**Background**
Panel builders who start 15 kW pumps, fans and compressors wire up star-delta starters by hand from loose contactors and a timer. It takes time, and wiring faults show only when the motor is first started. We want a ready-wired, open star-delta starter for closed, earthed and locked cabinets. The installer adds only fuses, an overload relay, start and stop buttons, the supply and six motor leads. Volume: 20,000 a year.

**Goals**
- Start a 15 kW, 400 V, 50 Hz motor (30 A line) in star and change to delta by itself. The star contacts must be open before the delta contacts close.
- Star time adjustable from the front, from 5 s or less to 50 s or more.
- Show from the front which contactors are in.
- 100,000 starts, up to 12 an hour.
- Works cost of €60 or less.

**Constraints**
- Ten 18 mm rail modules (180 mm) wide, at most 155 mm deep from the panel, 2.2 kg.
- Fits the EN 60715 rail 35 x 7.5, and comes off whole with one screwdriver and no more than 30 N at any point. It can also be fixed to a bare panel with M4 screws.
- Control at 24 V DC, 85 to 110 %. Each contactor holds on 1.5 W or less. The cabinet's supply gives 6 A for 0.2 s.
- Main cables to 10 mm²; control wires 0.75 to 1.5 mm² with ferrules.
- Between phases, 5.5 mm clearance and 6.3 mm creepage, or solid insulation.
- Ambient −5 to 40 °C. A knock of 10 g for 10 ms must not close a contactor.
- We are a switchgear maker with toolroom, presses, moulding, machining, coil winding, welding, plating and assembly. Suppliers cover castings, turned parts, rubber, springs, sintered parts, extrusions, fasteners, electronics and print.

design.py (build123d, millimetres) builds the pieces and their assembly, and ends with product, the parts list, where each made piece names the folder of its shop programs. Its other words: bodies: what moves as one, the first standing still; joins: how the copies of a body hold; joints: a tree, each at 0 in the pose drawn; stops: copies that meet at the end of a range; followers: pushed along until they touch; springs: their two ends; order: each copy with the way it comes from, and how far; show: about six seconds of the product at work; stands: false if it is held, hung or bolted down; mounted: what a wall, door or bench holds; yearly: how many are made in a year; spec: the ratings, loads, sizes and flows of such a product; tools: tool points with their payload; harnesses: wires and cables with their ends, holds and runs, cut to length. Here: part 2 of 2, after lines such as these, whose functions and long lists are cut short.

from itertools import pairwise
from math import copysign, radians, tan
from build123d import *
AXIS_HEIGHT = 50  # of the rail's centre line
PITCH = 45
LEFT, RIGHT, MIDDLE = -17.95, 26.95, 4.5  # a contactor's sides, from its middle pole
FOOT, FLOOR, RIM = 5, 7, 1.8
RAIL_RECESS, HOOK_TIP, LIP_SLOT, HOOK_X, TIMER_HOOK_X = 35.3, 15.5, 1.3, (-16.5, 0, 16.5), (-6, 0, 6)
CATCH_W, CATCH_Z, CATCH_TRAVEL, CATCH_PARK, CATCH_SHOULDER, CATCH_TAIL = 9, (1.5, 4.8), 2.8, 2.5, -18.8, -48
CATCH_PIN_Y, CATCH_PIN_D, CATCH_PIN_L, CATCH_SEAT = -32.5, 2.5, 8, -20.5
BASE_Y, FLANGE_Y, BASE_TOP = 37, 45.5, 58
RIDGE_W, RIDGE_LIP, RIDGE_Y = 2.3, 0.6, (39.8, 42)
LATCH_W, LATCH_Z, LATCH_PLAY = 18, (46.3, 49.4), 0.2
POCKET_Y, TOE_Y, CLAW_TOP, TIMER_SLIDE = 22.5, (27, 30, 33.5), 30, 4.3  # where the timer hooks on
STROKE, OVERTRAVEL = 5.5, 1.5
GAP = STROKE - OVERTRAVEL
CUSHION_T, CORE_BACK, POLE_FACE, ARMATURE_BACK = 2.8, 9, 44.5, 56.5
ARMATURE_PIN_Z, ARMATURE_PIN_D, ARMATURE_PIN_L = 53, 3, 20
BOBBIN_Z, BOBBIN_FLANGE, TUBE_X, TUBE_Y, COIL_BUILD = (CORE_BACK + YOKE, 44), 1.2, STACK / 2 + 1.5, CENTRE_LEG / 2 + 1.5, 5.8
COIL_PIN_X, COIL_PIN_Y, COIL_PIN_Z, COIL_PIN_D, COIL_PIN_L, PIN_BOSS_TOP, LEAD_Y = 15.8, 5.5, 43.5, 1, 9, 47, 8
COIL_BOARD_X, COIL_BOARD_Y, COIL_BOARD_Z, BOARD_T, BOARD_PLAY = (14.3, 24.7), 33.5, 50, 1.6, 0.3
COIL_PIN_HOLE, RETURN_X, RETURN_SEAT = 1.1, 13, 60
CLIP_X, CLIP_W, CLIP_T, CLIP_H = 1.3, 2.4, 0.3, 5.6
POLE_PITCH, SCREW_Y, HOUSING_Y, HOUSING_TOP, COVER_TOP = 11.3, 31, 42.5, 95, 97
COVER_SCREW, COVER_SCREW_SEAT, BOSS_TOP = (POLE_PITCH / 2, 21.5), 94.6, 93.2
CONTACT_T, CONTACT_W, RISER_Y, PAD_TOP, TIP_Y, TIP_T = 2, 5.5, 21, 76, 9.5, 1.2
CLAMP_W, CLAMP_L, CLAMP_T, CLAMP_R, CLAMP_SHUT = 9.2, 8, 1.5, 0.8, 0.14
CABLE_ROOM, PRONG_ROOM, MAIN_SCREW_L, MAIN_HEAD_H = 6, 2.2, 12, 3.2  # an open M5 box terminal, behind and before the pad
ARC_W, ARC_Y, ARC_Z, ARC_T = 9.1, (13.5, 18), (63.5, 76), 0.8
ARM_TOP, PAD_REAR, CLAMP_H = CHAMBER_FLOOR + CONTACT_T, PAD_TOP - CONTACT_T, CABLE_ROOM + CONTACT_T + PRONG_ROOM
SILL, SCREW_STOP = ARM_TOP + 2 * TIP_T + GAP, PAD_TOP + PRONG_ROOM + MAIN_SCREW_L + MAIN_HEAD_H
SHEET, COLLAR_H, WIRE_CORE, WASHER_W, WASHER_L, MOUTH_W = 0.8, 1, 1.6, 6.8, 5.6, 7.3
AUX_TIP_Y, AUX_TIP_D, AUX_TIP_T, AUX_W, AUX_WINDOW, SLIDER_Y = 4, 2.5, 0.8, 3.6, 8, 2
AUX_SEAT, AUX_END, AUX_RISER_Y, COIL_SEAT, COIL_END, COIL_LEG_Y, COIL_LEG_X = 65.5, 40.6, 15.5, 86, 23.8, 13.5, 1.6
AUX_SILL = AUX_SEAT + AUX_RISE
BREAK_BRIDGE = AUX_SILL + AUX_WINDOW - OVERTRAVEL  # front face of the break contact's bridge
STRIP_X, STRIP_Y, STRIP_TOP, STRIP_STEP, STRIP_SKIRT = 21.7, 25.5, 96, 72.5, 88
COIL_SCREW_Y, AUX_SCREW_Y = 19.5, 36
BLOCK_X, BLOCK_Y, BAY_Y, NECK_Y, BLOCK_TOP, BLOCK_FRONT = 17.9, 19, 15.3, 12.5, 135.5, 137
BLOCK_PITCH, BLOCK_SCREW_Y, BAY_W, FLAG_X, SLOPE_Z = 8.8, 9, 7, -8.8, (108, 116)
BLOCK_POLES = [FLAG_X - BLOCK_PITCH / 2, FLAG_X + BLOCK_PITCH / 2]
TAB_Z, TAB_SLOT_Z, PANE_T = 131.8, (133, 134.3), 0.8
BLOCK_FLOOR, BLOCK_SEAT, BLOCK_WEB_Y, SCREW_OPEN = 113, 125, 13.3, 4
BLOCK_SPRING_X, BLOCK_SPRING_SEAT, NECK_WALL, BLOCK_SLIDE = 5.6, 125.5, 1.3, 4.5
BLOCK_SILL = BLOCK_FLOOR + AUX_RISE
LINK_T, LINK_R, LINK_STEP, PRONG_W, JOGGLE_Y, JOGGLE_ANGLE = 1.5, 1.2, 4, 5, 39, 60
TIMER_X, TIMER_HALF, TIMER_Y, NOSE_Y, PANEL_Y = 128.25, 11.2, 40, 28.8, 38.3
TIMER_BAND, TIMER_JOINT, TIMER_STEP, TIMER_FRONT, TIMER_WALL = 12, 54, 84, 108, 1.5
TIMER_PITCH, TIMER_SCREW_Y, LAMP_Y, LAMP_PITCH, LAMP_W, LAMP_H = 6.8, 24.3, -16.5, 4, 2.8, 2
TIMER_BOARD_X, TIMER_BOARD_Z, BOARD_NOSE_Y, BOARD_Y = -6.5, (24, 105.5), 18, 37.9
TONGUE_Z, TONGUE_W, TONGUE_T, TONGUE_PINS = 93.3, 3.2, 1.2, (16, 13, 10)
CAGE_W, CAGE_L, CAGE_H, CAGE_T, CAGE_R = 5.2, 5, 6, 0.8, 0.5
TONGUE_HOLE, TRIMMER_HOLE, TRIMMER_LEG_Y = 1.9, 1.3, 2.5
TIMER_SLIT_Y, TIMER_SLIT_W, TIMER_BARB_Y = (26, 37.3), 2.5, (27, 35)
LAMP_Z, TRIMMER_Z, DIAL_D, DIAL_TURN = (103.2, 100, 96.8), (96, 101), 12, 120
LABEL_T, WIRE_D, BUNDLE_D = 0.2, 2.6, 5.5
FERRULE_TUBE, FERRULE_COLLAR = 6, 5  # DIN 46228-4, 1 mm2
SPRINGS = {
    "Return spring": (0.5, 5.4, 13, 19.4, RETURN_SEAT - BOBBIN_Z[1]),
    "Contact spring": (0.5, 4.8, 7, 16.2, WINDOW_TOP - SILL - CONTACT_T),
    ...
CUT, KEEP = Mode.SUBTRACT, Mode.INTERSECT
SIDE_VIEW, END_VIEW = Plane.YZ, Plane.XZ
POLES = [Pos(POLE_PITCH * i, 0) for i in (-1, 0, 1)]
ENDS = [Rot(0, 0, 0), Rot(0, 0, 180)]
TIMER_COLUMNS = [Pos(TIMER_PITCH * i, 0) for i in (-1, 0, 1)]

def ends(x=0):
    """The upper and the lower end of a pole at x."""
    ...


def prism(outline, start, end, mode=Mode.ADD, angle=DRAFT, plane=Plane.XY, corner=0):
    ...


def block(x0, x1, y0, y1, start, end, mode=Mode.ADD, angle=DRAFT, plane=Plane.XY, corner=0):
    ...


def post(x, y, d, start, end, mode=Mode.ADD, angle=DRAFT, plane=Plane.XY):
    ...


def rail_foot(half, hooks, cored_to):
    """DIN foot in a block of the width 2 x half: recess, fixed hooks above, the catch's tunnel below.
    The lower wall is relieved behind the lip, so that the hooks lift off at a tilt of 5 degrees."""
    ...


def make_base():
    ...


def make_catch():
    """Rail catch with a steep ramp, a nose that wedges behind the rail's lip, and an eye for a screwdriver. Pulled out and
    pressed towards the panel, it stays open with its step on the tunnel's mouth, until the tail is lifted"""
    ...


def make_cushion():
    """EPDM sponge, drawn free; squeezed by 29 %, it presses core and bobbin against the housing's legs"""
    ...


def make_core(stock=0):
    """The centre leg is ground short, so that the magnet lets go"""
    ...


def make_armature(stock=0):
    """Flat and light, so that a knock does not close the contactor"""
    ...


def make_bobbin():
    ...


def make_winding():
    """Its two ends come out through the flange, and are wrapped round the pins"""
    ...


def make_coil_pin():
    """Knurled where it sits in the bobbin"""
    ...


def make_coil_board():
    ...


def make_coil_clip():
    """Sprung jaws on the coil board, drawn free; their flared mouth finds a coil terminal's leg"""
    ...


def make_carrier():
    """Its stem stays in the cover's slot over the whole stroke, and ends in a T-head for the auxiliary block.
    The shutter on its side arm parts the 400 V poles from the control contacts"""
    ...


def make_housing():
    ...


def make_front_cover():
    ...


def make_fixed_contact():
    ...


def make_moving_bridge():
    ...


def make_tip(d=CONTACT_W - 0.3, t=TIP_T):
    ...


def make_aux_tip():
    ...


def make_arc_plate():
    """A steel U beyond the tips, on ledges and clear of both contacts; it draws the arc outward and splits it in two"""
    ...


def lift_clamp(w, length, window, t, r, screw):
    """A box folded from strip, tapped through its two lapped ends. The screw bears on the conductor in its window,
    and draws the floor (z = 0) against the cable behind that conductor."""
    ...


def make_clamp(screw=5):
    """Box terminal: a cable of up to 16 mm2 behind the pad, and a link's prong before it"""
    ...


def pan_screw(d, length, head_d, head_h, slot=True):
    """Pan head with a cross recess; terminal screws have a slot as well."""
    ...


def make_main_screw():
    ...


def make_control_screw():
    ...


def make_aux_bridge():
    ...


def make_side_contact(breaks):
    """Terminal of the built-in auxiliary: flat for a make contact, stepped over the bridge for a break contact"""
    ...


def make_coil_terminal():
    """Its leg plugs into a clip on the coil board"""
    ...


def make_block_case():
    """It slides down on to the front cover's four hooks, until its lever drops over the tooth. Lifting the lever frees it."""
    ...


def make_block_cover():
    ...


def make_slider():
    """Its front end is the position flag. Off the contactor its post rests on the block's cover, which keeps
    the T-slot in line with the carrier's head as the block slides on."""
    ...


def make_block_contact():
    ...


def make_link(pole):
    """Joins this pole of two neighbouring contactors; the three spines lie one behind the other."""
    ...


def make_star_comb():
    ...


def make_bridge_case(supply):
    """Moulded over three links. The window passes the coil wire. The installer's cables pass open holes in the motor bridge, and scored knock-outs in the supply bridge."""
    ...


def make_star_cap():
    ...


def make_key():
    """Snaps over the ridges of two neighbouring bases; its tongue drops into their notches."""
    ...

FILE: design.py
def make_timer_base():
    """Pushed up along the star contactor, its toe goes behind the rim of that foot, and its claw snaps over the lower ridge."""
    half, x, (low, high), (heel, instep, toe) = TIMER_HALF, TIMER_BOARD_X, RIDGE_Y, TOE_Y
    rim, stem, lip, barb = -half - RIM - 0.25, -half - RIDGE_W - 0.2, -half - RIDGE_W - RIDGE_LIP - 0.2, TIMER_JOINT + LATCH_PLAY
    claw = [(1.3 - half, 0.5 - TIMER_Y), (1.3 - half, -high - 3), (lip - 1.3, -high - 3), (lip - 1.3, -38), (stem + 0.6, -38), (stem + 0.6, 0.5 - TIMER_Y)]
    channel = [(-half, -BASE_Y), (-half, -high - 1.7), (lip, -high - 1.7), (lip, 0.05 - low), (stem, 0.05 - low), (stem, 0.4 - low), (lip - 0.6, -BASE_Y)]
    with BuildPart() as base:
        prism(claw, FOOT, CLAW_TOP)
        prism(channel, FOOT, CLAW_TOP, CUT)
        prism([(1 - half, heel), (1 - half, instep), (rim, instep), (rim, toe), (rim - RIM, toe), (rim - RIM, heel)], FOOT, 0)
        block(-half, half, -TIMER_Y, TIMER_Y, FOOT, 0)
        block(-half, half, -TIMER_Y, TIMER_Y, FOOT, TIMER_JOINT)
        block(-9, 9, -PANEL_Y - 0.1, PANEL_Y + 0.1, TIMER_JOINT, FLOOR, CUT)
        block(-half - 1, half + 1, -PANEL_Y - 0.1, PANEL_Y + 0.1, TIMER_JOINT, 22, CUT)
        for side in (-1, 1):
            block(side * 9.8, side * (half + 1), -PANEL_Y - 0.1, PANEL_Y + 0.1, TIMER_JOINT, TIMER_BAND, CUT)
            block(x + 1, 9, side * 19.1, side * 22.2, FLOOR, TONGUE_Z)  # carries the terminals
            block(3.6, 6.2, side * 20, side * 30, FLOOR, 80)
            block(x - BOARD_T - 1.6, x + 1.6, side * 35.5, side * 39, FLOOR, TIMER_BOARD_Z[0] + 5)
            block(x - BOARD_T - 0.1, x + 0.1, side * 35, side * (BOARD_Y + 0.1), TIMER_BOARD_Z[0] + 5, TIMER_BOARD_Z[0] - 0.5, CUT)
            with Locations(ENDS):  # a rib in each corner, with a barb for the shell
                block(8.4, 10.2, side * TIMER_SLIT_Y[0], side * 39, FLOOR, TIMER_JOINT)
                hook = [(8.85, TIMER_JOINT), (9.75, TIMER_JOINT), (9.75, barb), (10.6, barb), (10.6, barb + 0.5), (9.7, barb + 2), (8.85, barb + 2)]
                prism(hook, side * -TIMER_BARB_Y[0], side * -TIMER_BARB_Y[1], angle=0, plane=END_VIEW)
        rail_foot(half, TIMER_HOOK_X, PANEL_Y)
    return base.part


def make_timer_shell():
    half, inside, x = TIMER_HALF, TIMER_FRONT - TIMER_WALL, TIMER_BOARD_X
    with BuildPart() as shell:
        block(-15, 15, -TIMER_Y + 0.3, TIMER_Y - 0.3, TIMER_JOINT, TIMER_STEP)
        block(-15, 15, -NOSE_Y, NOSE_Y, TIMER_STEP, TIMER_FRONT)
        block(-15, 15, -PANEL_Y, PANEL_Y, TIMER_JOINT, TIMER_BAND)
        block(-half, half, -50, 50, 0, TIMER_FRONT, KEEP, 0)
        block(-10.3, 10.3, -PANEL_Y - 0.4, PANEL_Y + 0.4, TIMER_BAND, TIMER_STEP - TIMER_WALL, CUT)
        block(-10.3, 10.3, -NOSE_Y + 1, NOSE_Y - 1, TIMER_BAND, inside, CUT)
        with Locations(ENDS):
            block(-10, 10, BOARD_NOSE_Y + 0.3, BOARD_NOSE_Y + 1.6, inside, TONGUE_Z + TONGUE_T)
            for side in (-1, 1):
                block(side * TIMER_PITCH / 2 - 0.7, side * TIMER_PITCH / 2 + 0.7, TIMER_SCREW_Y - CAGE_L / 2, NOSE_Y - 1, inside, 88)
        with Locations([column * end for column in TIMER_COLUMNS for end in ENDS]):
            post(0, TIMER_SCREW_Y, 6, TIMER_FRONT, inside, CUT, 24)
            block(-2.6, 2.6, NOSE_Y - 2, NOSE_Y + 1, TONGUE_Z - 4, TONGUE_Z + 0.3, CUT, 0)  # wire mouth
            post(0, NOSE_Y + 5, 11.8, TIMER_FRONT, TONGUE_Z + 1, CUT)
            post(0, TIMER_Y + 4.4, 11.4, TIMER_STEP, 64, CUT, 3)
        for side in (-1, 1):
            block(-10.5, x + 1.4, side * 35.5, side * 38.6, TIMER_STEP - TIMER_WALL, 76)
            block(x - BOARD_T - 0.1, x + 0.1, side * 35, side * (BOARD_Y + 0.1), 76, TIMER_STEP - TIMER_WALL, CUT)
            with Locations(ENDS):  # slits for the base's barbs
                block(9, half, side * TIMER_SLIT_Y[0], side * TIMER_SLIT_Y[1], TIMER_JOINT, TIMER_JOINT + TIMER_SLIT_W, CUT, 0)
            block(-half, half, side * 20.2, side * 19.8, TIMER_FRONT, TIMER_FRONT - 0.25, CUT, 0)
        post(0, 0, 5.2, TIMER_FRONT, inside, CUT)
        block(-5.8, -1, -2, 2, TIMER_FRONT, inside, CUT, corner=0.8)
        with Locations([(LAMP_PITCH * i, LAMP_Y) for i in (-1, 0, 1)]):
            block(-LAMP_W / 2, LAMP_W / 2, -LAMP_H / 2 - 0.1, LAMP_H / 2 + 0.1, TIMER_FRONT, inside, CUT, 0)
    return shell.part


def make_timer_board():
    """Drawn flat: x runs out from the panel, y down."""
    (rear, front), step = TIMER_BOARD_Z, TIMER_STEP - TIMER_WALL - BOARD_PLAY
    with BuildPart() as board:
        half = [(rear, BOARD_Y), (step, BOARD_Y), (step, BOARD_NOSE_Y), (front, BOARD_NOSE_Y)]
        prism(half + [(x, -y) for x, y in reversed(half)], 0, BOARD_T, angle=0, corner=0.5)
        for y in TONGUE_PINS:
            for side in (-1, 1):
                post(TONGUE_Z + TONGUE_T / 2, side * y, TONGUE_HOLE, 0, BOARD_T, CUT, 0)
        for z, y in ((TRIMMER_Z[1], -TRIMMER_LEG_Y), (TRIMMER_Z[1], TRIMMER_LEG_Y), (TRIMMER_Z[0], 0)):
            post(z, y, TRIMMER_HOLE, 0, BOARD_T, CUT, 0)
    return board.part


def make_tongue(column):
    """Flat conductor from a cage to its pin in the timer's board; the lower row is the upper turned over"""
    x, y, shoulder = TIMER_COLUMNS[column].position.X, TONGUE_PINS[column], TIMER_BOARD_X
    top, tip, w = TIMER_SCREW_Y + 2.5, shoulder - BOARD_T - 1, TONGUE_W / 2
    run = max(x, -4.4)
    upper = [(x + w, top), (x - w, top)]
    if run > x:
        upper = [(run + w, 21.5), (x + w, 21.5), *upper, (x - w, 18.4), (run - w, 18.4)]
    with BuildPart() as tongue:
        pin = [(shoulder, y + 1), (shoulder, y + 0.6), (tip, y + 0.6), (tip, y - 0.6), (shoulder, y - 0.6), (shoulder, y - 1)]
        prism([*upper, (run - w, y + 1), *pin, (run + w, y - 1)], -TONGUE_T / 2, TONGUE_T / 2, angle=0)
    return tongue.part


def make_cage(screw=2.5):
    """The timer's terminal, wide enough for two ferrules"""
    return lift_clamp(CAGE_W, CAGE_L, CAGE_H, CAGE_T, CAGE_R, screw)


def make_trimmer():
    """Upright 10 mm trimmer with three solder legs"""
    rear, front = TRIMMER_Z
    with BuildPart() as trimmer:
        block(TIMER_BOARD_X, 4.8, -4.9, 4.9, rear - 0.5, front + 0.5, angle=0, corner=1)
        post(0, 0, 5.1, rear + 0.5, front + 0.5, CUT, 0)
        for z, y in ((front, -TRIMMER_LEG_Y), (front, TRIMMER_LEG_Y), (rear, 0)):
            post(y, z, 1, TIMER_BOARD_X, TIMER_BOARD_X - BOARD_T - 1, angle=0, plane=SIDE_VIEW)
    return trimmer.part


def make_rotor():
    rear, front = TRIMMER_Z
    with BuildPart() as rotor:
        post(0, 0, 5, rear + 0.5, front + 0.5, angle=0)
        block(-1.5, 1.5, -0.7, 0.7, front + 0.5, front - 2.5, CUT, 0)
    return rotor.part


def make_dial():
    """A slotted knob; its skirt shows the scale in the window beside it."""
    skirt, hub = TIMER_FRONT - TIMER_WALL - 0.2, TRIMMER_Z[1] + 0.5
    with BuildPart() as dial:
        post(0, 0, DIAL_D, skirt, skirt - 1.3)
        post(0, 0, 4.8, skirt, TIMER_FRONT, angle=0)
        post(0, 0, 3.6, skirt - 1.3, hub)
        block(-1.4, 1.4, -0.6, 0.6, hub, hub - 2.8, angle=0)
        block(-0.5, 0.5, -1.9, 1.9, TIMER_FRONT, skirt + 0.2, CUT, 0)
        with PolarLocations(0, 9, 180 - DIAL_TURN, 2 * DIAL_TURN, endpoint=True):
            block(3.6, 5.4, -0.2, 0.2, skirt, skirt - 0.25, CUT, 0)
    return dial.part


def make_light_guide():
    """Three fingers with 45 degree mirrors, from the lamps on the board to the windows; its foot stands over a tongue"""
    inside, w = TIMER_FRONT - TIMER_WALL, LAMP_W / 2 - 0.1
    with BuildPart() as guide:
        block(-LAMP_PITCH - w - 0.6, LAMP_PITCH + w + 0.6, inside - 1.2, inside, -LAMP_H / 2, LAMP_H / 2, angle=0, plane=END_VIEW)
        block(-0.7, 0.7, TONGUE_Z + TONGUE_T + 0.2, LAMP_Z[2], -LAMP_H / 2, LAMP_H / 2, angle=0, plane=END_VIEW)
        for i, z in enumerate(LAMP_Z):
            x, mouth = LAMP_PITCH * (i - 1), TIMER_BOARD_X + 1
            finger = [(mouth, z - 1), (x + w - 2, z - 1), (x + w, z + 1), (x + w, TIMER_FRONT), (x - w, TIMER_FRONT), (x - w, z + 1), (mouth, z + 1)]
            prism(finger, -LAMP_H / 2, LAMP_H / 2, angle=0, plane=END_VIEW)
    return guide.part


def make_label(w=17.5, h=7):
    with BuildPart() as label:
        block(-w / 2, w / 2, -h / 2, h / 2, 0, LABEL_T, angle=0, corner=0.5)
    return label.part


def make_rating_label():
    return make_label(36, 21)


def make_warning_label():
    """Says to isolate the supply before the auxiliary block comes off"""
    return make_label(16.5, 10)


def make_flag_pane():
    """Keeps fingers and tools off the position flag; a push lands on the ledge behind it, not on the glue"""
    with BuildPart() as pane:
        block(-3.3, 3.3, -2.4, 2.4, 0, PANE_T, angle=0, corner=0.5)
    return pane.part


def make_spring(name):
    wire, outer, _, _, fitted = SPRINGS[name]
    with BuildPart() as spring:
        with BuildSketch():
            Circle(outer / 2)
            Circle(outer / 2 - wire, mode=CUT)
        extrude(amount=fitted)
    return spring.part


def make_spring_pin(d, length):
    """ISO 8752 slotted spring pin."""
    with BuildPart() as pin:
        Cylinder(d / 2, length)
        chamfer(pin.edges().filter_by(GeomType.CIRCLE), d / 10)
        Hole(0.3 * d)
        block(0, d, -0.18, 0.18, -length, length, CUT, 0)
    return pin.part


def make_tie():
    r = BUNDLE_D / 2
    with BuildPart() as tie:
        post(0, 0, BUNDLE_D + 2, -1.25, 1.25, angle=0)
        block(r + 0.2, r + 4.6, -2.3, 2.3, -2.3, 2.3, angle=0, corner=0.8)
        block(r + 4.6, r + 5.8, -0.5, 0.5, -1.25, 1.25, angle=0)
        post(0, 0, BUNDLE_D, -3, 3, CUT, 0)
    return tie.part


# Where the pieces stand

FRONT = Pos(0, 0, AXIS_HEIGHT) * Rot(90, 0, 0)
UNITS = [FRONT * Pos(PITCH * i, 0) for i in range(3)]  # mains Q11, delta Q15, star Q13
TIMER = FRONT * Pos(TIMER_X, 0)
OVER, ACROSS = Rot(0, 180, 0), Rot(0, 0, 90)
TERMINALS = [pole * end for pole in POLES for end in ENDS]
MOTOR_BRIDGE = UNITS[2] * ENDS[1]
FEET = [unit * Pos(MIDDLE, 0) for unit in UNITS] + [TIMER]
TIMER_TERMINALS = [column * Pos(0, side * TIMER_SCREW_Y) for column in TIMER_COLUMNS for side in (1, -1)]
TIES = [FRONT * Plane(place, head, way).location for place, head, way in (
    ((27, 62, 79), (1, 0, 0), (0, 1, -2)), ((70.5, 55, 65.5), (-3, 1, 0), (1, 3, -0.8)), ((124, -44, 86), (1, 0, 2), (2, 0, -1)))]


def in_units(piece, *places):
    return [unit * place * piece for unit in UNITS for place in places or [Pos()]]


def aux_poles(i):
    """Each control pole of contactor i: the face of its bridge that carries the tips, and the gap between the tips."""
    built_in = (Pos(STRIP_X, 0, BREAK_BRIDGE) * OVER, 0) if i else (Pos(STRIP_X, 0, AUX_SILL), GAP)
    return [(UNITS[i] * place, gap) for place, gap in [*((Pos(x, 0, BLOCK_SILL), GAP) for x in BLOCK_POLES), built_in]]


def tips(y, t, gap):
    """Two fixed tips, then the two on the bridge."""
    return [end * place for place in (Pos(0, y, -2 * t - gap), Pos(0, y) * OVER) for end in ENDS]


def box_terminals():
    """The places of each clamp and its screw. All are tight on a prong, but for the three under Q11, which stand open for the motor's leads."""
    states = [(unit * pole * end, (CABLE_ROOM, PRONG_ROOM) if (i, k) == (0, 1) else (CLAMP_SHUT, LINK_T)) for i, unit in enumerate(UNITS) for pole in POLES for k, end in enumerate(ENDS)]
    return [(place * Pos(0, SCREW_Y, PAD_REAR - behind) * ACROSS, place * Pos(0, SCREW_Y, PAD_TOP + before + MAIN_SCREW_L)) for place, (behind, before) in states]


def control_screws():
    """All stand at the height of a clamped wire, but for 63-64, which are left wide open for the user."""
    rows = [(BLOCK_POLES[0], BLOCK_SCREW_Y, BLOCK_SEAT), (BLOCK_POLES[1], BLOCK_SCREW_Y, BLOCK_SEAT + SCREW_OPEN), (STRIP_X, AUX_SCREW_Y, AUX_SEAT), (STRIP_X, COIL_SCREW_Y, COIL_SEAT)]
    return [end * Pos(0, y, seat + SHEET + WIRE_CORE) for x, y, seat in rows for end in ends(x)]


if __name__ == "__main__":
    spring = {name: make_spring(name) for name in SPRINGS}
    links, tongues = [make_link(i) for i in range(3)], [make_tongue(i) for i in range(3)]
    catch, catch_pin, aux_bridge, aux_tip, label, key = make_catch(), make_spring_pin(CATCH_PIN_D, CATCH_PIN_L), make_aux_bridge(), make_aux_tip(), make_label(), make_key()
    make_contact, break_contact, cage, timer_screw, tie = make_side_contact(False), make_side_contact(True), make_cage(), pan_screw(2.5, 8, 5, 2.1, False), make_tie()
    clamp, main_screw = make_clamp(), make_main_screw()
    control_poles = [pole for i in range(3) for pole in aux_poles(i)]
    tongue_rows = [TIMER * Pos(0, 0, TONGUE_Z + TONGUE_T / 2) * Rot(turn, 0, 0) for turn in (0, 180)]
    assembly = Compound(children=[
        *in_units(make_base()),  # Base
        *[foot * catch for foot in FEET],  # Rail catch
        *[foot * Pos(0, CATCH_SEAT, sum(CATCH_Z) / 2) * Rot(90, 0, 0) * spring["Catch spring"] for foot in FEET],  # Catch spring
        *[foot * Pos(0, CATCH_PIN_Y, CATCH_Z[0] + CATCH_PIN_L / 2) * catch_pin for foot in FEET],  # Catch pin
        *in_units(make_cushion(), Pos(0, 0, FLOOR)),  # Cushion
        *in_units(make_core(), Pos(0, 0, CORE_BACK)),  # Core
        *in_units(make_bobbin()),  # Bobbin
        *in_units(make_winding()),  # Winding
        *in_units(make_coil_pin(), *[Pos(COIL_PIN_X, side * COIL_PIN_Y, COIL_PIN_Z) for side in (1, -1)]),  # Coil pin
        *in_units(make_coil_board(), Pos(0, 0, COIL_BOARD_Z)),  # Coil board
        *in_units(make_coil_clip(), *[end * Pos(CLIP_X, COIL_LEG_Y, COIL_BOARD_Z + BOARD_T) for end in ends(STRIP_X)]),  # Coil clip
        *in_units(spring["Return spring"], *[end * Pos(RETURN_X, 0, BOBBIN_Z[1]) for end in ENDS]),  # Return spring
        *in_units(make_armature(), Pos(0, 0, ARMATURE_BACK) * OVER),  # Armature
        *in_units(make_spring_pin(ARMATURE_PIN_D, ARMATURE_PIN_L), Pos(0, 0, ARMATURE_PIN_Z) * Rot(0, 90, 0) * Rot(0, 0, 90)),  # Armature pin
        *in_units(make_carrier()),  # Carrier
        *in_units(make_moving_bridge(), *[pole * Pos(0, 0, SILL) for pole in POLES]),  # Moving bridge
        *in_units(spring["Contact spring"], *[pole * Pos(0, 0, SILL + CONTACT_T) for pole in POLES]),  # Contact spring
        *in_units(make_housing()),  # Contact housing
        *in_units(make_fixed_contact(), *TERMINALS),  # Fixed contact
        *in_units(make_tip(), *[pole * Pos(0, 0, SILL) * tip for pole in POLES for tip in tips(TIP_Y, TIP_T, GAP)]),  # Main tip
        *in_units(make_arc_plate(), *[place * Pos(0, ARC_Y[1], ARC_Z[0]) * Rot(0, -90, 0) * Rot(90, 0, 0) for place in TERMINALS]),  # Arc plate
        *[place * clamp for place, _ in box_terminals()],  # Clamp
        *[place * main_screw for _, place in box_terminals()],  # Main screw
        *[UNITS[0] * end * make_contact for end in ends(STRIP_X)],  # Make contact
        *[unit * end * break_contact for unit in UNITS[1:] for end in ends(STRIP_X)],  # Break contact
        *in_units(make_coil_terminal(), *ends(STRIP_X)),  # Coil terminal
        *[place * aux_bridge for place, gap in control_poles],  # Control bridge
        *[place * tip * aux_tip for place, gap in control_poles for tip in tips(AUX_TIP_Y, AUX_TIP_T, gap)],  # Control tip
        *[place * Pos(0, 0, SHEET) * spring["Make spring"] for place, gap in control_poles if gap],  # Make spring
        *[place * Pos(0, 0, SHEET) * spring["Break spring"] for place, gap in control_poles if not gap],  # Break spring
        *in_units(make_control_screw(), *control_screws()),  # Control screw
        *in_units(make_front_cover()),  # Front cover
        *in_units(pan_screw(2.9, 9.5, 5.5, 2.4, False), *[end * Pos(*COVER_SCREW, COVER_SCREW_SEAT) for end in ENDS]),  # Cover screw
        *in_units(make_block_case()),  # Block case
        *in_units(make_block_contact(), *[end for x in BLOCK_POLES for end in ends(x)]),  # Block contact
        *in_units(make_slider()),  # Slider
        *in_units(spring["Slider spring"], Pos(BLOCK_SPRING_X, 0, BLOCK_FLOOR)),  # Slider spring
        *in_units(make_block_cover()),  # Block cover
        *in_units(make_flag_pane(), Pos(FLAG_X, 0, BLOCK_FRONT - PANE_T)),  # Flag pane
        *in_units(make_warning_label(), Pos(8.3, -12, BLOCK_FRONT)),  # Warning label
        *in_units(label, Pos(7.8, -1.5, BLOCK_FRONT)),  # Label
        TIMER * Pos(-0.7, 16, TIMER_FRONT) * label,  # Label-4
        UNITS[0] * make_bridge_case(True),  # Supply bridge-1
        MOTOR_BRIDGE * make_bridge_case(False),  # Motor bridge-1
        *[place * links[0] for place in (UNITS[0], MOTOR_BRIDGE)],  # Front link
        *[place * links[1] for place in (UNITS[0], MOTOR_BRIDGE)],  # Middle link
        *[place * links[2] for place in (UNITS[0], MOTOR_BRIDGE)],  # Rear link
        UNITS[2] * make_star_comb(),  # Star comb-1
        UNITS[2] * make_star_cap(),  # Star cap-1
        *[unit * end * key for unit in UNITS[:2] for end in ends(MIDDLE + PITCH / 2)],  # Key
        TIMER * make_timer_base(),  # Timer base-1
        TIMER * make_timer_shell(),  # Timer shell-1
        TIMER * Plane((TIMER_BOARD_X - BOARD_T, 0, 0), (0, 0, 1), (1, 0, 0)).location * make_timer_board(),  # Timer board-1
        *[row * tongues[0] for row in tongue_rows],  # Left tongue
        *[row * tongues[1] for row in tongue_rows],  # Middle tongue
        *[row * tongues[2] for row in tongue_rows],  # Right tongue
        *[TIMER * place * Pos(0, 0, TONGUE_Z - WIRE_CORE) * ACROSS * cage for place in TIMER_TERMINALS],  # Cage
        *[TIMER * place * Pos(0, 0, TONGUE_Z + TONGUE_T + 8) * timer_screw for place in TIMER_TERMINALS],  # Timer screw
        TIMER * make_trimmer(),  # Trimmer-1
        TIMER * make_rotor(),  # Trimmer rotor-1
        TIMER * make_dial(),  # Dial-1
        TIMER * Pos(0, LAMP_Y) * make_light_guide(),  # Light guide-1
        TIMER * Pos(TIMER_HALF, 1.5, 86) * Rot(0, 90, 0) * make_rating_label(),  # Rating label-1
        *[place * tie for place in TIES],  # Cable tie
    ])


# The product

BACK, OUT, UP, DOWN, TO_LEFT, TO_RIGHT = [0, 1, 0], [0, -1, 0], [0, 0, 1], [0, 0, -1], [-1, 0, 0], [1, 0, 0]
BLACK, PALE, YELLOW = "#1c181a plastic", "#e4e1e2 plastic", "#fbd95a plastic"


def at(frame, x=0, y=0, z=0):
    return [round(v, 3) for v in (frame * Pos(x, y, z)).position]


def made(names, material, finish, **more):
    return {name: {"folder": name.lower().replace(" ", "_"), "material": material, "finish": finish, **more} for name in (names if isinstance(names, list) else [names])}


def thread(d, pitch, start, end, male):
    return [{"male": male, "d": d, "pitch": pitch, "from": start, "to": end}]


def tapped(d, pitch, y, z0, z1):
    return thread(d, pitch, [0, y, z0], [0, y, z1], False)


def copies(name, group, count):
    """The names of the count copies in that group (a contactor, a pole)."""
    return [f"{name}-{group * count + k + 1}" for k in range(count)]


def put(names, way, travel=60):
    return {"put": names if isinstance(names, list) else [names], "from": way, "travel": travel}


def group(name, first, *steps):
    return {"group": name, "steps": [{"put": [first]}, *steps]}


pieces = {
    **made(["Base", "Rail catch", "Contact housing"], "PA6-GF30 V0", BLACK), **made("Front cover", "PA6 V0", PALE),
    **made("Cushion", "foam", "black rubber"),
    **made(["Core", "Armature"], "electrical steel M400-50A", "steel"),
    **made("Bobbin", "PBT-GF30 V0", "white plastic"), **made("Winding", "copper winding", "copper"), **made("Coil pin", "brass C260", "tin"),
    **made("Coil board", "FR4", "green"), **made("Carrier", "BMC", "#3a3436 plastic"),
    **made("Moving bridge", "copper ETP", "copper"), **made("Fixed contact", "copper ETP", "silver"),
    **made(["Main tip", "Control tip"], "silver contact AgNi", "silver"),
    **made("Arc plate", "steel DC01", "zinc steel"), **made("Control bridge", "brass C260", "brass"), **made("Coil clip", "phosphor bronze", "tin", flexible=True),
    **made("Clamp", "steel DC01", "zinc steel", threads=tapped(5, 0.8, 0, CLAMP_H, CLAMP_H + 2 * CLAMP_T + CLAMP_R / 2)),
    **made(["Make contact", "Break contact"], "brass C260", "brass", threads=tapped(3, 0.5, AUX_SCREW_Y, AUX_SEAT - COLLAR_H, AUX_SEAT + SHEET)),
    **made("Coil terminal", "brass C260", "tin", threads=tapped(3, 0.5, COIL_SCREW_Y, COIL_SEAT - COLLAR_H, COIL_SEAT + SHEET)),
    **made("Block contact", "brass C260", "brass", threads=tapped(3, 0.5, BLOCK_SCREW_Y, BLOCK_SEAT - COLLAR_H, BLOCK_SEAT + SHEET)),
    **made(["Return spring", "Catch spring"], "spring steel", "steel"),
    **made(["Contact spring", "Make spring", "Break spring", "Slider spring"], "stainless steel 304", "steel"),
    **made("Block case", "PA6-GF30 V0", BLACK), **made("Block cover", "PA6 V0", PALE), **made("Slider", "PBT-GF30 V0", "#4a4042 plastic"),
    **made(["Supply bridge", "Motor bridge", "Star cap"], "PA6-GF30 V0", "#2a2629 plastic"),
    **made(["Front link", "Middle link", "Rear link", "Star comb"], "copper ETP", "tin"),
    **made("Key", "PA6", PALE), **made("Timer base", "PA6 V0", BLACK), **made("Timer shell", "PA6 V0", PALE), **made("Timer board", "FR4", "green"),
    **made(["Left tongue", "Middle tongue", "Right tongue"], "brass C260", "tin"),
    **made("Cage", "steel DC01", "zinc steel", threads=tapped(2.5, 0.45, 0, CAGE_H, CAGE_H + 2 * CAGE_T + CAGE_R / 2)),
    **made("Dial", "acetal (POM)", "#f7b928 plastic"), **made(["Light guide", "Flag pane"], "PC", "clear"),
    **made(["Label", "Warning label"], "polyester film", YELLOW), **made("Rating label", "polyester film", "#5e5257 plastic"),
    "Main screw": {"bought": "terminal screw M5x12, cross-slot pan head 8", "material": "steel", "finish": "zinc steel", "grams": 3, "threads": thread(5, 0.8, [0, 0, 0], [0, 0, -MAIN_SCREW_L], True)},
    "Control screw": {"bought": "terminal screw M3x8 with captive clamp washer 6.8 x 5.6", "material": "steel", "finish": "zinc steel", "grams": 0.9, "threads": thread(3, 0.5, [0, 0, 0], [0, 0, SHEET - 8], True)},
    "Cover screw": {"bought": "TAPPING 2.9x9.5", "finish": "zinc steel"},
    "Timer screw": {"bought": "ISO7045 M2.5x8", "finish": "zinc steel"},
    "Catch pin": {"bought": "slotted spring pin ISO 8752 2.5 x 8, heavy duty, 4.38 kN", "material": "spring steel", "finish": "oiled spring steel", "grams": 0.19, "flexible": True},
    "Armature pin": {"bought": "slotted spring pin ISO 8752 3 x 20, heavy duty, 6.32 kN", "material": "spring steel", "finish": "oiled spring steel", "grams": 0.66, "flexible": True},
    "Trimmer": {"bought": "trimmer potentiometer 10 mm, 100k linear, 240 degrees", "material": "plastic", "finish": "black plastic", "grams": 0.8},
    "Trimmer rotor": {"bought": "trimmer potentiometer 10 mm, 100k linear, 240 degrees", "material": "plastic", "finish": "white plastic", "grams": 0.1},
    "Cable tie": {"bought": "cable tie 2.5 x 100, nylon, 80 N", "material": "pa66", "finish": "natural white nylon", "grams": 0.3, "flexible": True},
}
bodies, joins, joints, stops, followers, springs, order, terminals = {"frame": ["Base-1"]}, [], [], [], [], [], [], {}


def add_catch(k, holder):
    """The sprung rail catch of foot k; gives the steps that fit it."""
    name, catch, spring, pin, z = f"catch {k + 1}", f"Rail catch-{k + 1}", f"Catch spring-{k + 1}", f"Catch pin-{k + 1}", sum(CATCH_Z) / 2
    bodies[name] = [catch]
    joins.append([pin, holder, "press"])
    joints.append({"name": name, "type": "slide", "on": "frame", "moves": name, "at": at(FEET[k], 0, CATCH_SEAT, z), "axis": DOWN, "range": [0, CATCH_TRAVEL]})
    stops.extend([{"joint": name, "at": 0, "between": [catch, pin]}, {"joint": name, "at": CATCH_TRAVEL, "between": [catch, holder]}])
    springs.append({"copy": spring, "from": ["frame", at(FEET[k], 0, CATCH_PIN_Y + CATCH_PIN_D / 2, z)], "to": [name, at(FEET[k], 0, CATCH_SEAT, z)]})
    return [group(name, catch, put(spring, BACK, 10)), {"put": [f"@{name}"], "path": [[0, 0, 30.6], [0, 20, 0]]}, put(pin, OUT, 110)]


def add_pole(name, parent, holder, place, bridge, spring, contacts, tips, thick, breaks=False):
    """A sprung bridge in its window, with its fixed contacts and welded tips; gives the steps that fit it."""
    fitted, way = SPRINGS[spring.rpartition("-")[0]][4], BACK if breaks else OUT
    bodies[name] = [bridge, *tips[2:]]
    joins.extend([tip, metal, "weld"] for tip, metal in zip(tips, [*contacts, bridge, bridge]))  # resistance welded
    joints.append({"name": name, "type": "slide", "on": parent, "moves": name, "at": at(place), "axis": OUT, "range": [0, OVERTRAVEL]})
    stops.append({"joint": name, "at": OVERTRAVEL * breaks, "between": [bridge, holder]})
    followers.append({"joint": name, "between": [tips[2], tips[0]], "toward": 1 if breaks else -1})
    springs.append({"copy": spring, "from": [name, at(place, z=thick)], "to": [parent, at(place, z=thick + fitted)]})
    lift = 2 if breaks else -5.9 if thick == CONTACT_T else -3.6
    return [group(name, bridge, put(tips[2:], [0, -way[1], 0], 10)), {"put": [f"@{name}"], "path": [[0, lift, 0], [0, 0, 30]]}, put(spring, UP, 20)]


def fit_contacts(contacts, tips, face=OUT, clamps=()):
    """Steps that tip two fixed contacts, thread their clamps on, and drop them in from the front."""
    threaded = [[put(clamp, way, 12)] for clamp, way in zip(clamps, (UP, DOWN))] or [[], []]
    return [step for contact, tip, more in zip(contacts, tips, threaded) for step in (group(contact, contact, put(tip, face, 3), *more), put(f"@{contact}", OUT))]


for i, (name, unit) in enumerate(zip(("mains", "delta", "star"), UNITS)):
    base, cushion, core, bobbin, winding, board, armature, pin, carrier, housing, cover, case, slider, slider_spring, lid, label_name, pane, warning = (
        f"{piece}-{i + 1}" for piece in ("Base", "Cushion", "Core", "Bobbin", "Winding", "Coil board", "Armature", "Armature pin", "Carrier", "Contact housing",
                                         "Front cover", "Block case", "Slider", "Slider spring", "Block cover", "Label", "Flag pane", "Warning label"))
    coil_pins, coil_terminals, returns, screws = copies("Coil pin", i, 2), copies("Coil terminal", i, 2), copies("Return spring", i, 2), copies("Control screw", i, 8)
    clips = copies("Coil clip", i, 2)
    bodies[name] = [carrier, armature, pin, slider]
    joints.append({"name": name, "type": "slide", "on": "frame", "moves": name, "at": at(unit, z=SILL), "axis": BACK, "range": [0, STROKE]})
    stops += [{"joint": name, "at": 0, "between": [carrier, cover]}, {"joint": name, "at": STROKE, "between": [armature, core]}]
    springs += [{"copy": copy, "from": ["frame", at(unit, x, 0, BOBBIN_Z[1])], "to": [name, at(unit, x, 0, RETURN_SEAT)]} for copy, x in zip(returns, (RETURN_X, -RETURN_X))]
    springs.append({"copy": slider_spring, "from": ["frame", at(unit, BLOCK_SPRING_X, 0, BLOCK_FLOOR)], "to": [name, at(unit, BLOCK_SPRING_X, 0, BLOCK_SPRING_SEAT)]})
    joins += [[pin, armature, "press"], [housing, base, "snap"], [case, cover, "snap"], [lid, case, "snap"], [label_name, lid, "glue"], [pane, lid, "glue"], [warning, lid, "glue"], [winding, bobbin, "linked"]]
    joins += [[copy, other, how] for copy in coil_pins for other, how in ((bobbin, "press"), (winding, "solder"), (board, "solder"))]
    joins += [[clip, other, how] for clip, leg in zip(clips, coil_terminals) for other, how in ((board, "solder"), (leg, "clamp"))]

    main_bridges, main_contacts, block_bridges, block_contacts = [], [], [], []
    for p, pole in enumerate(POLES):
        k = 3 * i + p
        contacts, pole_tips = copies("Fixed contact", k, 2), copies("Main tip", k, 4)
        main_bridges += add_pole(f"{name} pole {p + 1}", name, carrier, unit * pole * Pos(0, 0, SILL), f"Moving bridge-{k + 1}", f"Contact spring-{k + 1}", contacts, pole_tips, CONTACT_T)
        main_contacts += fit_contacts(contacts, pole_tips, clamps=copies("Clamp", k, 2))
    for p, marking in enumerate(("53-54", "63-64")):
        k = 3 * i + p
        contacts, pole_tips = copies("Block contact", 2 * i + p, 2), copies("Control tip", k, 4)
        block_bridges += add_pole(f"{name} {marking}", name, slider, aux_poles(i)[p][0], f"Control bridge-{k + 1}", f"Make spring-{2 * i + p + 1 + (i > 0)}", contacts, pole_tips, SHEET)
        block_contacts += fit_contacts(contacts, pole_tips)
    contacts, pole_tips = copies("Break contact", i - 1, 2) if i else copies("Make contact", 0, 2), copies("Control tip", 3 * i + 2, 4)
    side_bridge = add_pole(f"{name} {'21-22' if i else '13-14'}", name, carrier, aux_poles(i)[2][0], f"Control bridge-{3 * i + 3}", f"Break spring-{i}" if i else "Make spring-3", contacts, pole_tips, SHEET, i > 0)
    for marks, metals, x, y, seat in ((("53", "54"), copies("Block contact", 2 * i, 2), BLOCK_POLES[0], BLOCK_SCREW_Y, BLOCK_SEAT), (("A1", "A2"), coil_terminals, STRIP_X, COIL_SCREW_Y, COIL_SEAT),
                                      (("21", "22") if i else ("13", "14"), contacts, STRIP_X, AUX_SCREW_Y, AUX_SEAT)):
        for mark, metal, side in zip(marks, metals, (1, -1)):
            terminals[f"{('Q11', 'Q15', 'Q13')[i]} {mark}"] = metal, PITCH * i + x, side * y, seat + SHEET + WIRE_CORE / 2
    side_contacts = fit_contacts(contacts, pole_tips, BACK if i else OUT)
    moving = [group(f"{name} carrier", carrier, *main_bridges, *side_bridge), put(f"@{name} carrier", OUT)]

    order.append(group(
        name, base, *add_catch(i, base), put(cushion, OUT), put(core, OUT),
        group(f"{name} coil", bobbin, put(coil_pins, OUT, 20), {"put": [winding], "in_place": "wound"}, put(board, OUT, 10), put(clips, OUT, 10)), put(f"@{name} coil", OUT), put(returns, OUT),
        group(f"{name} poles", housing, *main_contacts, put(copies("Arc plate", i, 6), OUT), *(moving + side_contacts if i else side_contacts + moving),
              put(armature, BACK), put(pin, TO_LEFT, 30), put(copies("Main screw", i, 6), OUT)),
        put(f"@{name} poles", OUT), put(coil_terminals, OUT), put(screws[4:], OUT), put(cover, OUT), put(copies("Cover screw", i, 2), OUT),
        group(f"{name} block", case, *block_contacts, put(slider_spring, OUT), group(f"{name} slider", slider, *block_bridges), put(f"@{name} slider", OUT),
              put(screws[:4], OUT), put(lid, OUT), put([pane, label_name, warning], OUT)),
        {"put": [f"@{name} block"], "path": [[0, 0, BLOCK_SLIDE], [0, -30, 0]]}))

tongue_names = [f"{column} tongue-{row}" for column in ("Left", "Middle", "Right") for row in (1, 2)]
cages, link_names = copies("Cage", 0, 6), [[f"{place} link-{k}" for place in ("Front", "Middle", "Rear")] for k in (1, 2)]
inserts = {"Supply bridge-1": link_names[0], "Motor bridge-1": link_names[1], "Star cap-1": ["Star comb-1"]}
bodies["dial"] = ["Dial-1", "Trimmer rotor-1"]
joints.append({"name": "dial", "type": "hinge", "on": "frame", "moves": "dial", "at": at(TIMER, z=TRIMMER_Z[1]), "axis": BACK, "range": [-DIAL_TURN, DIAL_TURN], "holds_by": ["Trimmer rotor-1", "Trimmer-1"]})
joins += [[copy, "Timer board-1", "solder"] for copy in [*tongue_names, "Trimmer-1"]] + [["Timer shell-1", "Timer base-1", "snap"], ["Timer base-1", "Base-3", "snap"]]
joins += [[copy, "Timer shell-1", "glue"] for copy in ("Label-4", "Rating label-1")]
joins += [[copy, f"Base-{i + k}", "snap"] for i in range(2) for copy in copies("Key", i, 2) for k in (1, 2)]
joins += [[case, copy, "overmould"] for case, names in inserts.items() for copy in names]
order += [
    group("timer board", "Timer board-1", put(tongue_names, TO_RIGHT, 30), put(["Trimmer-1", "Trimmer rotor-1"], TO_RIGHT, 30), put("Dial-1", OUT, 20),
          put(cages[::2], UP, 20), put(cages[1::2], DOWN, 20), put(copies("Timer screw", 0, 6), OUT, 20)),
    group("timer foot", "Timer base-1", *add_catch(3, "Timer base-1")),
    group("timer", "Timer shell-1", put("Light guide-1", BACK, 110), put("@timer board", BACK, 110), put("@timer foot", BACK, 110), put("Label-4", OUT), put("Rating label-1", TO_RIGHT)),
    # The links lie in the mould, and the cases are moulded over them
    *[{"group": case[:-2].lower(), "steps": [{"put": names}, put(case, UP)]} for case, names in inserts.items()],
    {"put": ["@mains"]}, put("@delta", TO_RIGHT), put("@star", TO_RIGHT), put(["Key-1", "Key-3"], UP), put(["Key-2", "Key-4"], DOWN),
    {"put": ["@timer"], "path": [[0, 0, -TIMER_SLIDE], [30, 0, 0]]},
    put("@supply bridge", UP), put("@motor bridge", DOWN), put("@star cap", UP),
    {"put": copies("Cable tie", 0, 3), "in_place": "tied"},
]
for mark, tongue, place in zip(("A1", "18", "17", "28", "spare", "A2"), tongue_names, TIMER_TERMINALS):
    terminals[f"K1 {mark}"] = tongue, TIMER_X + place.position.X, place.position.Y, TONGUE_Z - WIRE_CORE / 2

# Control wires: net, terminal, the way through points and ties, terminal. "left" and "right" are the screw's sides; "tie 1 120" is the
# wire's place in that bundle, in degrees from the head. The start button feeds Q11 14, the stop button Q11 13.
WIRES = [
    ("Q11 COIL", "Q11 53 left", (-14.3, 30, 125), (-13.5, 50, 118), (-8, 70.5, 100.5), (7.5, 75.5, 84), (20.5, 70.5, 73.5), "tie 1 180", (23.5, 52, 88), (25, 43, 88.5), (25.5, 35, 88), "Q11 A1 right"),
    ("Q11 COIL", "Q11 53 right", (-11, 48, 117.5), (-6.5, 66.5, 100), (8, 71, 83.5), (22.5, 68.5, 72.5), "tie 1 300", (30, 52, 106), "Q15 53 left"),
    ("Q11 COIL", "Q15 53 right", (33, 49, 107), "tie 1 60", (36, 63.5, 65), (50, 63, 58), (65.5, 64.5, 60), "tie 2 30", (67.5, 48.5, 78.5), (75, 47, 108), "Q13 53 right"),
    ("Q13 COIL", "Q15 21 right", "tie 2 270", (81.5, 61, 59.5), (101, 57, 75.5), (113, 48, 85), "Q13 A1 right"),
    ("Q15 COIL", "Q15 A1 right", (69, 44, 79.5), "tie 2 150", (83, 63, 63), (104, 56, 61.5), "Q13 21 left"),
    ("RUN", "K1 17", (135, 47, 85), (138, 53, 73.5), (131, 55, 68), (122, 53, 72), (121.5, 45, 87), "K1 A1 right"),
    ("RUN", "K1 A1 left", (115, 48, 96), (104, 56, 101), (95, 46, 109), (106, 22, 107), (112, 2, 103), (114.5, -26, 100), (117, -40, 93), "tie 3 0",
     (136, -48, 78), (135, -49, 66), (122, -50, 66), (113, -50.5, 79), (101, -49.5, 84), (87, -49.5, 86.5), (81, -49.5, 100), (79.5, -38, 120), "Q13 54 right"),
    ("0V", "K1 A2", (140, -41, 92.5), (145, -46, 82), (138.5, -46, 76), "tie 3 180", (115.5, -38.5, 90), "Q13 A2 right"),
    # Under the contactors, before or behind the motor's cables
    ("STAR", "K1 18", (117, -43, 85.5), (112, -49, 73), (103, -50, 61.5), (86, -51, 60.5), (73, -52, 63), "Q15 22 right"),
    ("DELTA", "K1 28", (124, -40, 89), (119, -47, 85), (116, -54, 76), "Q13 22 right"),
    ("RUN", "Q11 54 left", (-15.5, -34, 118), (-15, -44.5, 97), (-6, -45.5, 81), (7, -48, 81), (16.5, -53, 75), "Q11 14 left"),
    ("RUN", "Q11 54 right", (-11.5, -33, 117), (-11.5, -44.5, 98), (-2, -45, 85), (19, -48, 85), (28, -49.5, 99), (29.5, -37, 120), "Q15 54 left"),
    ("RUN", "Q15 54 right", (33.5, -35, 118), (33, -49.5, 100), (42, -49.3, 83.5), (66, -49.3, 82.5), (76.5, -49.5, 99), (75, -37, 120), "Q13 54 left"),
    ("0V", "Q13 A2 left", (110.5, -42, 85.5), (106, -52.5, 82.5), (87.5, -52.5, 80.5), (74, -53.5, 84), (69.5, -44.5, 89.5), "Q15 A2 right"),
    ("0V", "Q15 A2 left", (65.5, -47.5, 88.5), (61, -53, 82.5), (44, -52.5, 80.5), (30, -54, 82), (25, -45, 86), (25.5, -35, 87.5), "Q11 A2 right"),
]


def wire_end(name):
    """Where a ferrule's collar begins. Its tube runs on beside the screw, under the whole washer. Two wires in one of the timer's cages share a twin ferrule."""
    unit, mark, *word = name.split()
    (copy, x, y, z), side = terminals[f"{unit} {mark}"], ("right" in word) - ("left" in word)
    shift = WIRE_CORE / 2 if unit == "K1" else (3 + WIRE_CORE) / 2
    return {"on": copy, "by": "ferrule", "at": at(FRONT, x + side * shift, y + copysign(FERRULE_TUBE / 2, y), z), "out": UP if y > 0 else DOWN}


def wire_hold(name):
    _, number, angle = name.split()
    tie = TIES[int(number) - 1] * Rot(0, 0, int(angle))
    return {"by": f"Cable tie-{number}", "after": f"Cable tie-{number}", "at": at(tie, (BUNDLE_D - WIRE_D) / 2), "along": at(Rot(tie.orientation), z=1)}


def leaving(place, toward):
    """Where a wire comes free of a ferrule or a tie, and which way it points."""
    point, way = Vector(place["at"]), Vector(place.get("out") or place["along"])
    return (point + way * FERRULE_COLLAR, way) if "out" in place else (point, way * copysign(1, way.dot(toward - point)))


def harness(net, *way):
    """One wire, dressed by hand along a smooth curve."""
    start, *ties, end = names = [item for item in way if isinstance(item, str)]
    tips, holds, via = {name: wire_end(name) for name in (start, end)}, {name: wire_hold(name) for name in ties}, [start]
    places = tips | holds
    for a, b in pairwise(names):
        points = [Vector(at(FRONT, *point)) for point in way[way.index(a) + 1:way.index(b)]]
        near = [Vector(places[a]["at"]), *points, Vector(places[b]["at"])]
        (first, outward), (last, backward) = leaving(places[a], near[1]), leaving(places[b], near[-2])
        curve = Edge.make_spline([first, *points, last], [outward, -backward], scale=False)
        count = round(curve.length / 4)
        via += [round(curve.length, 1), *[at(Pos(curve @ (k / count))) for k in range(2, count - 1)], b]
    return {"name": f"{start} to {end}", "after": "@star cap", "ends": tips, "holds": holds, "runs": [{"via": via, "dressed": True}], "wires": [[net, f"{start}.1", f"{end}.1", "1 mm2 blue", 0.1]]}


bases = [*copies("Base", 0, 3), "Timer base-1"]
product = {
    "name": "Star-delta starter, 15 kW, 24 V DC control",
    "yearly": 20000,
    "pieces": pieces, "bodies": bodies, "joins": joins, "joints": joints, "stops": stops, "followers": followers, "springs": springs, "order": order,
    "harnesses": [harness(*wire) for wire in WIRES],
    "show": [{"move": {"dial": -70}, "seconds": 1}, {"light": True, "seconds": 0.4}, {"move": {"star": STROKE}, "seconds": 0.5}, {"move": {"mains": STROKE}, "seconds": 0.5},
             {"light": True, "seconds": 1}, {"move": {"star": 0}, "seconds": 0.5}, {"move": {"delta": STROKE}, "seconds": 0.5}, {"light": True, "seconds": 1},
             {"move": {"mains": 0, "delta": 0}, "seconds": 0.5}],
    "stands": False,
    "mounted": bases,  # on the installer's rail
    "spec": {"mates": [[copy, "DIN foot"] for copy in bases],
             # The four catches are parked open one after the other; then the whole starter tilts off the rail
             "swap": {"pull": OUT, "grip": "Contact housing-1", "release": "catch 1", "live": False, "tools": True},
             "volts": 400, "amps": 30, "hz": 50, "ka": 3, "watts_lost": 6.3, "cooling": "AN", "ip": 0, "size": [158, 138, None]},
}
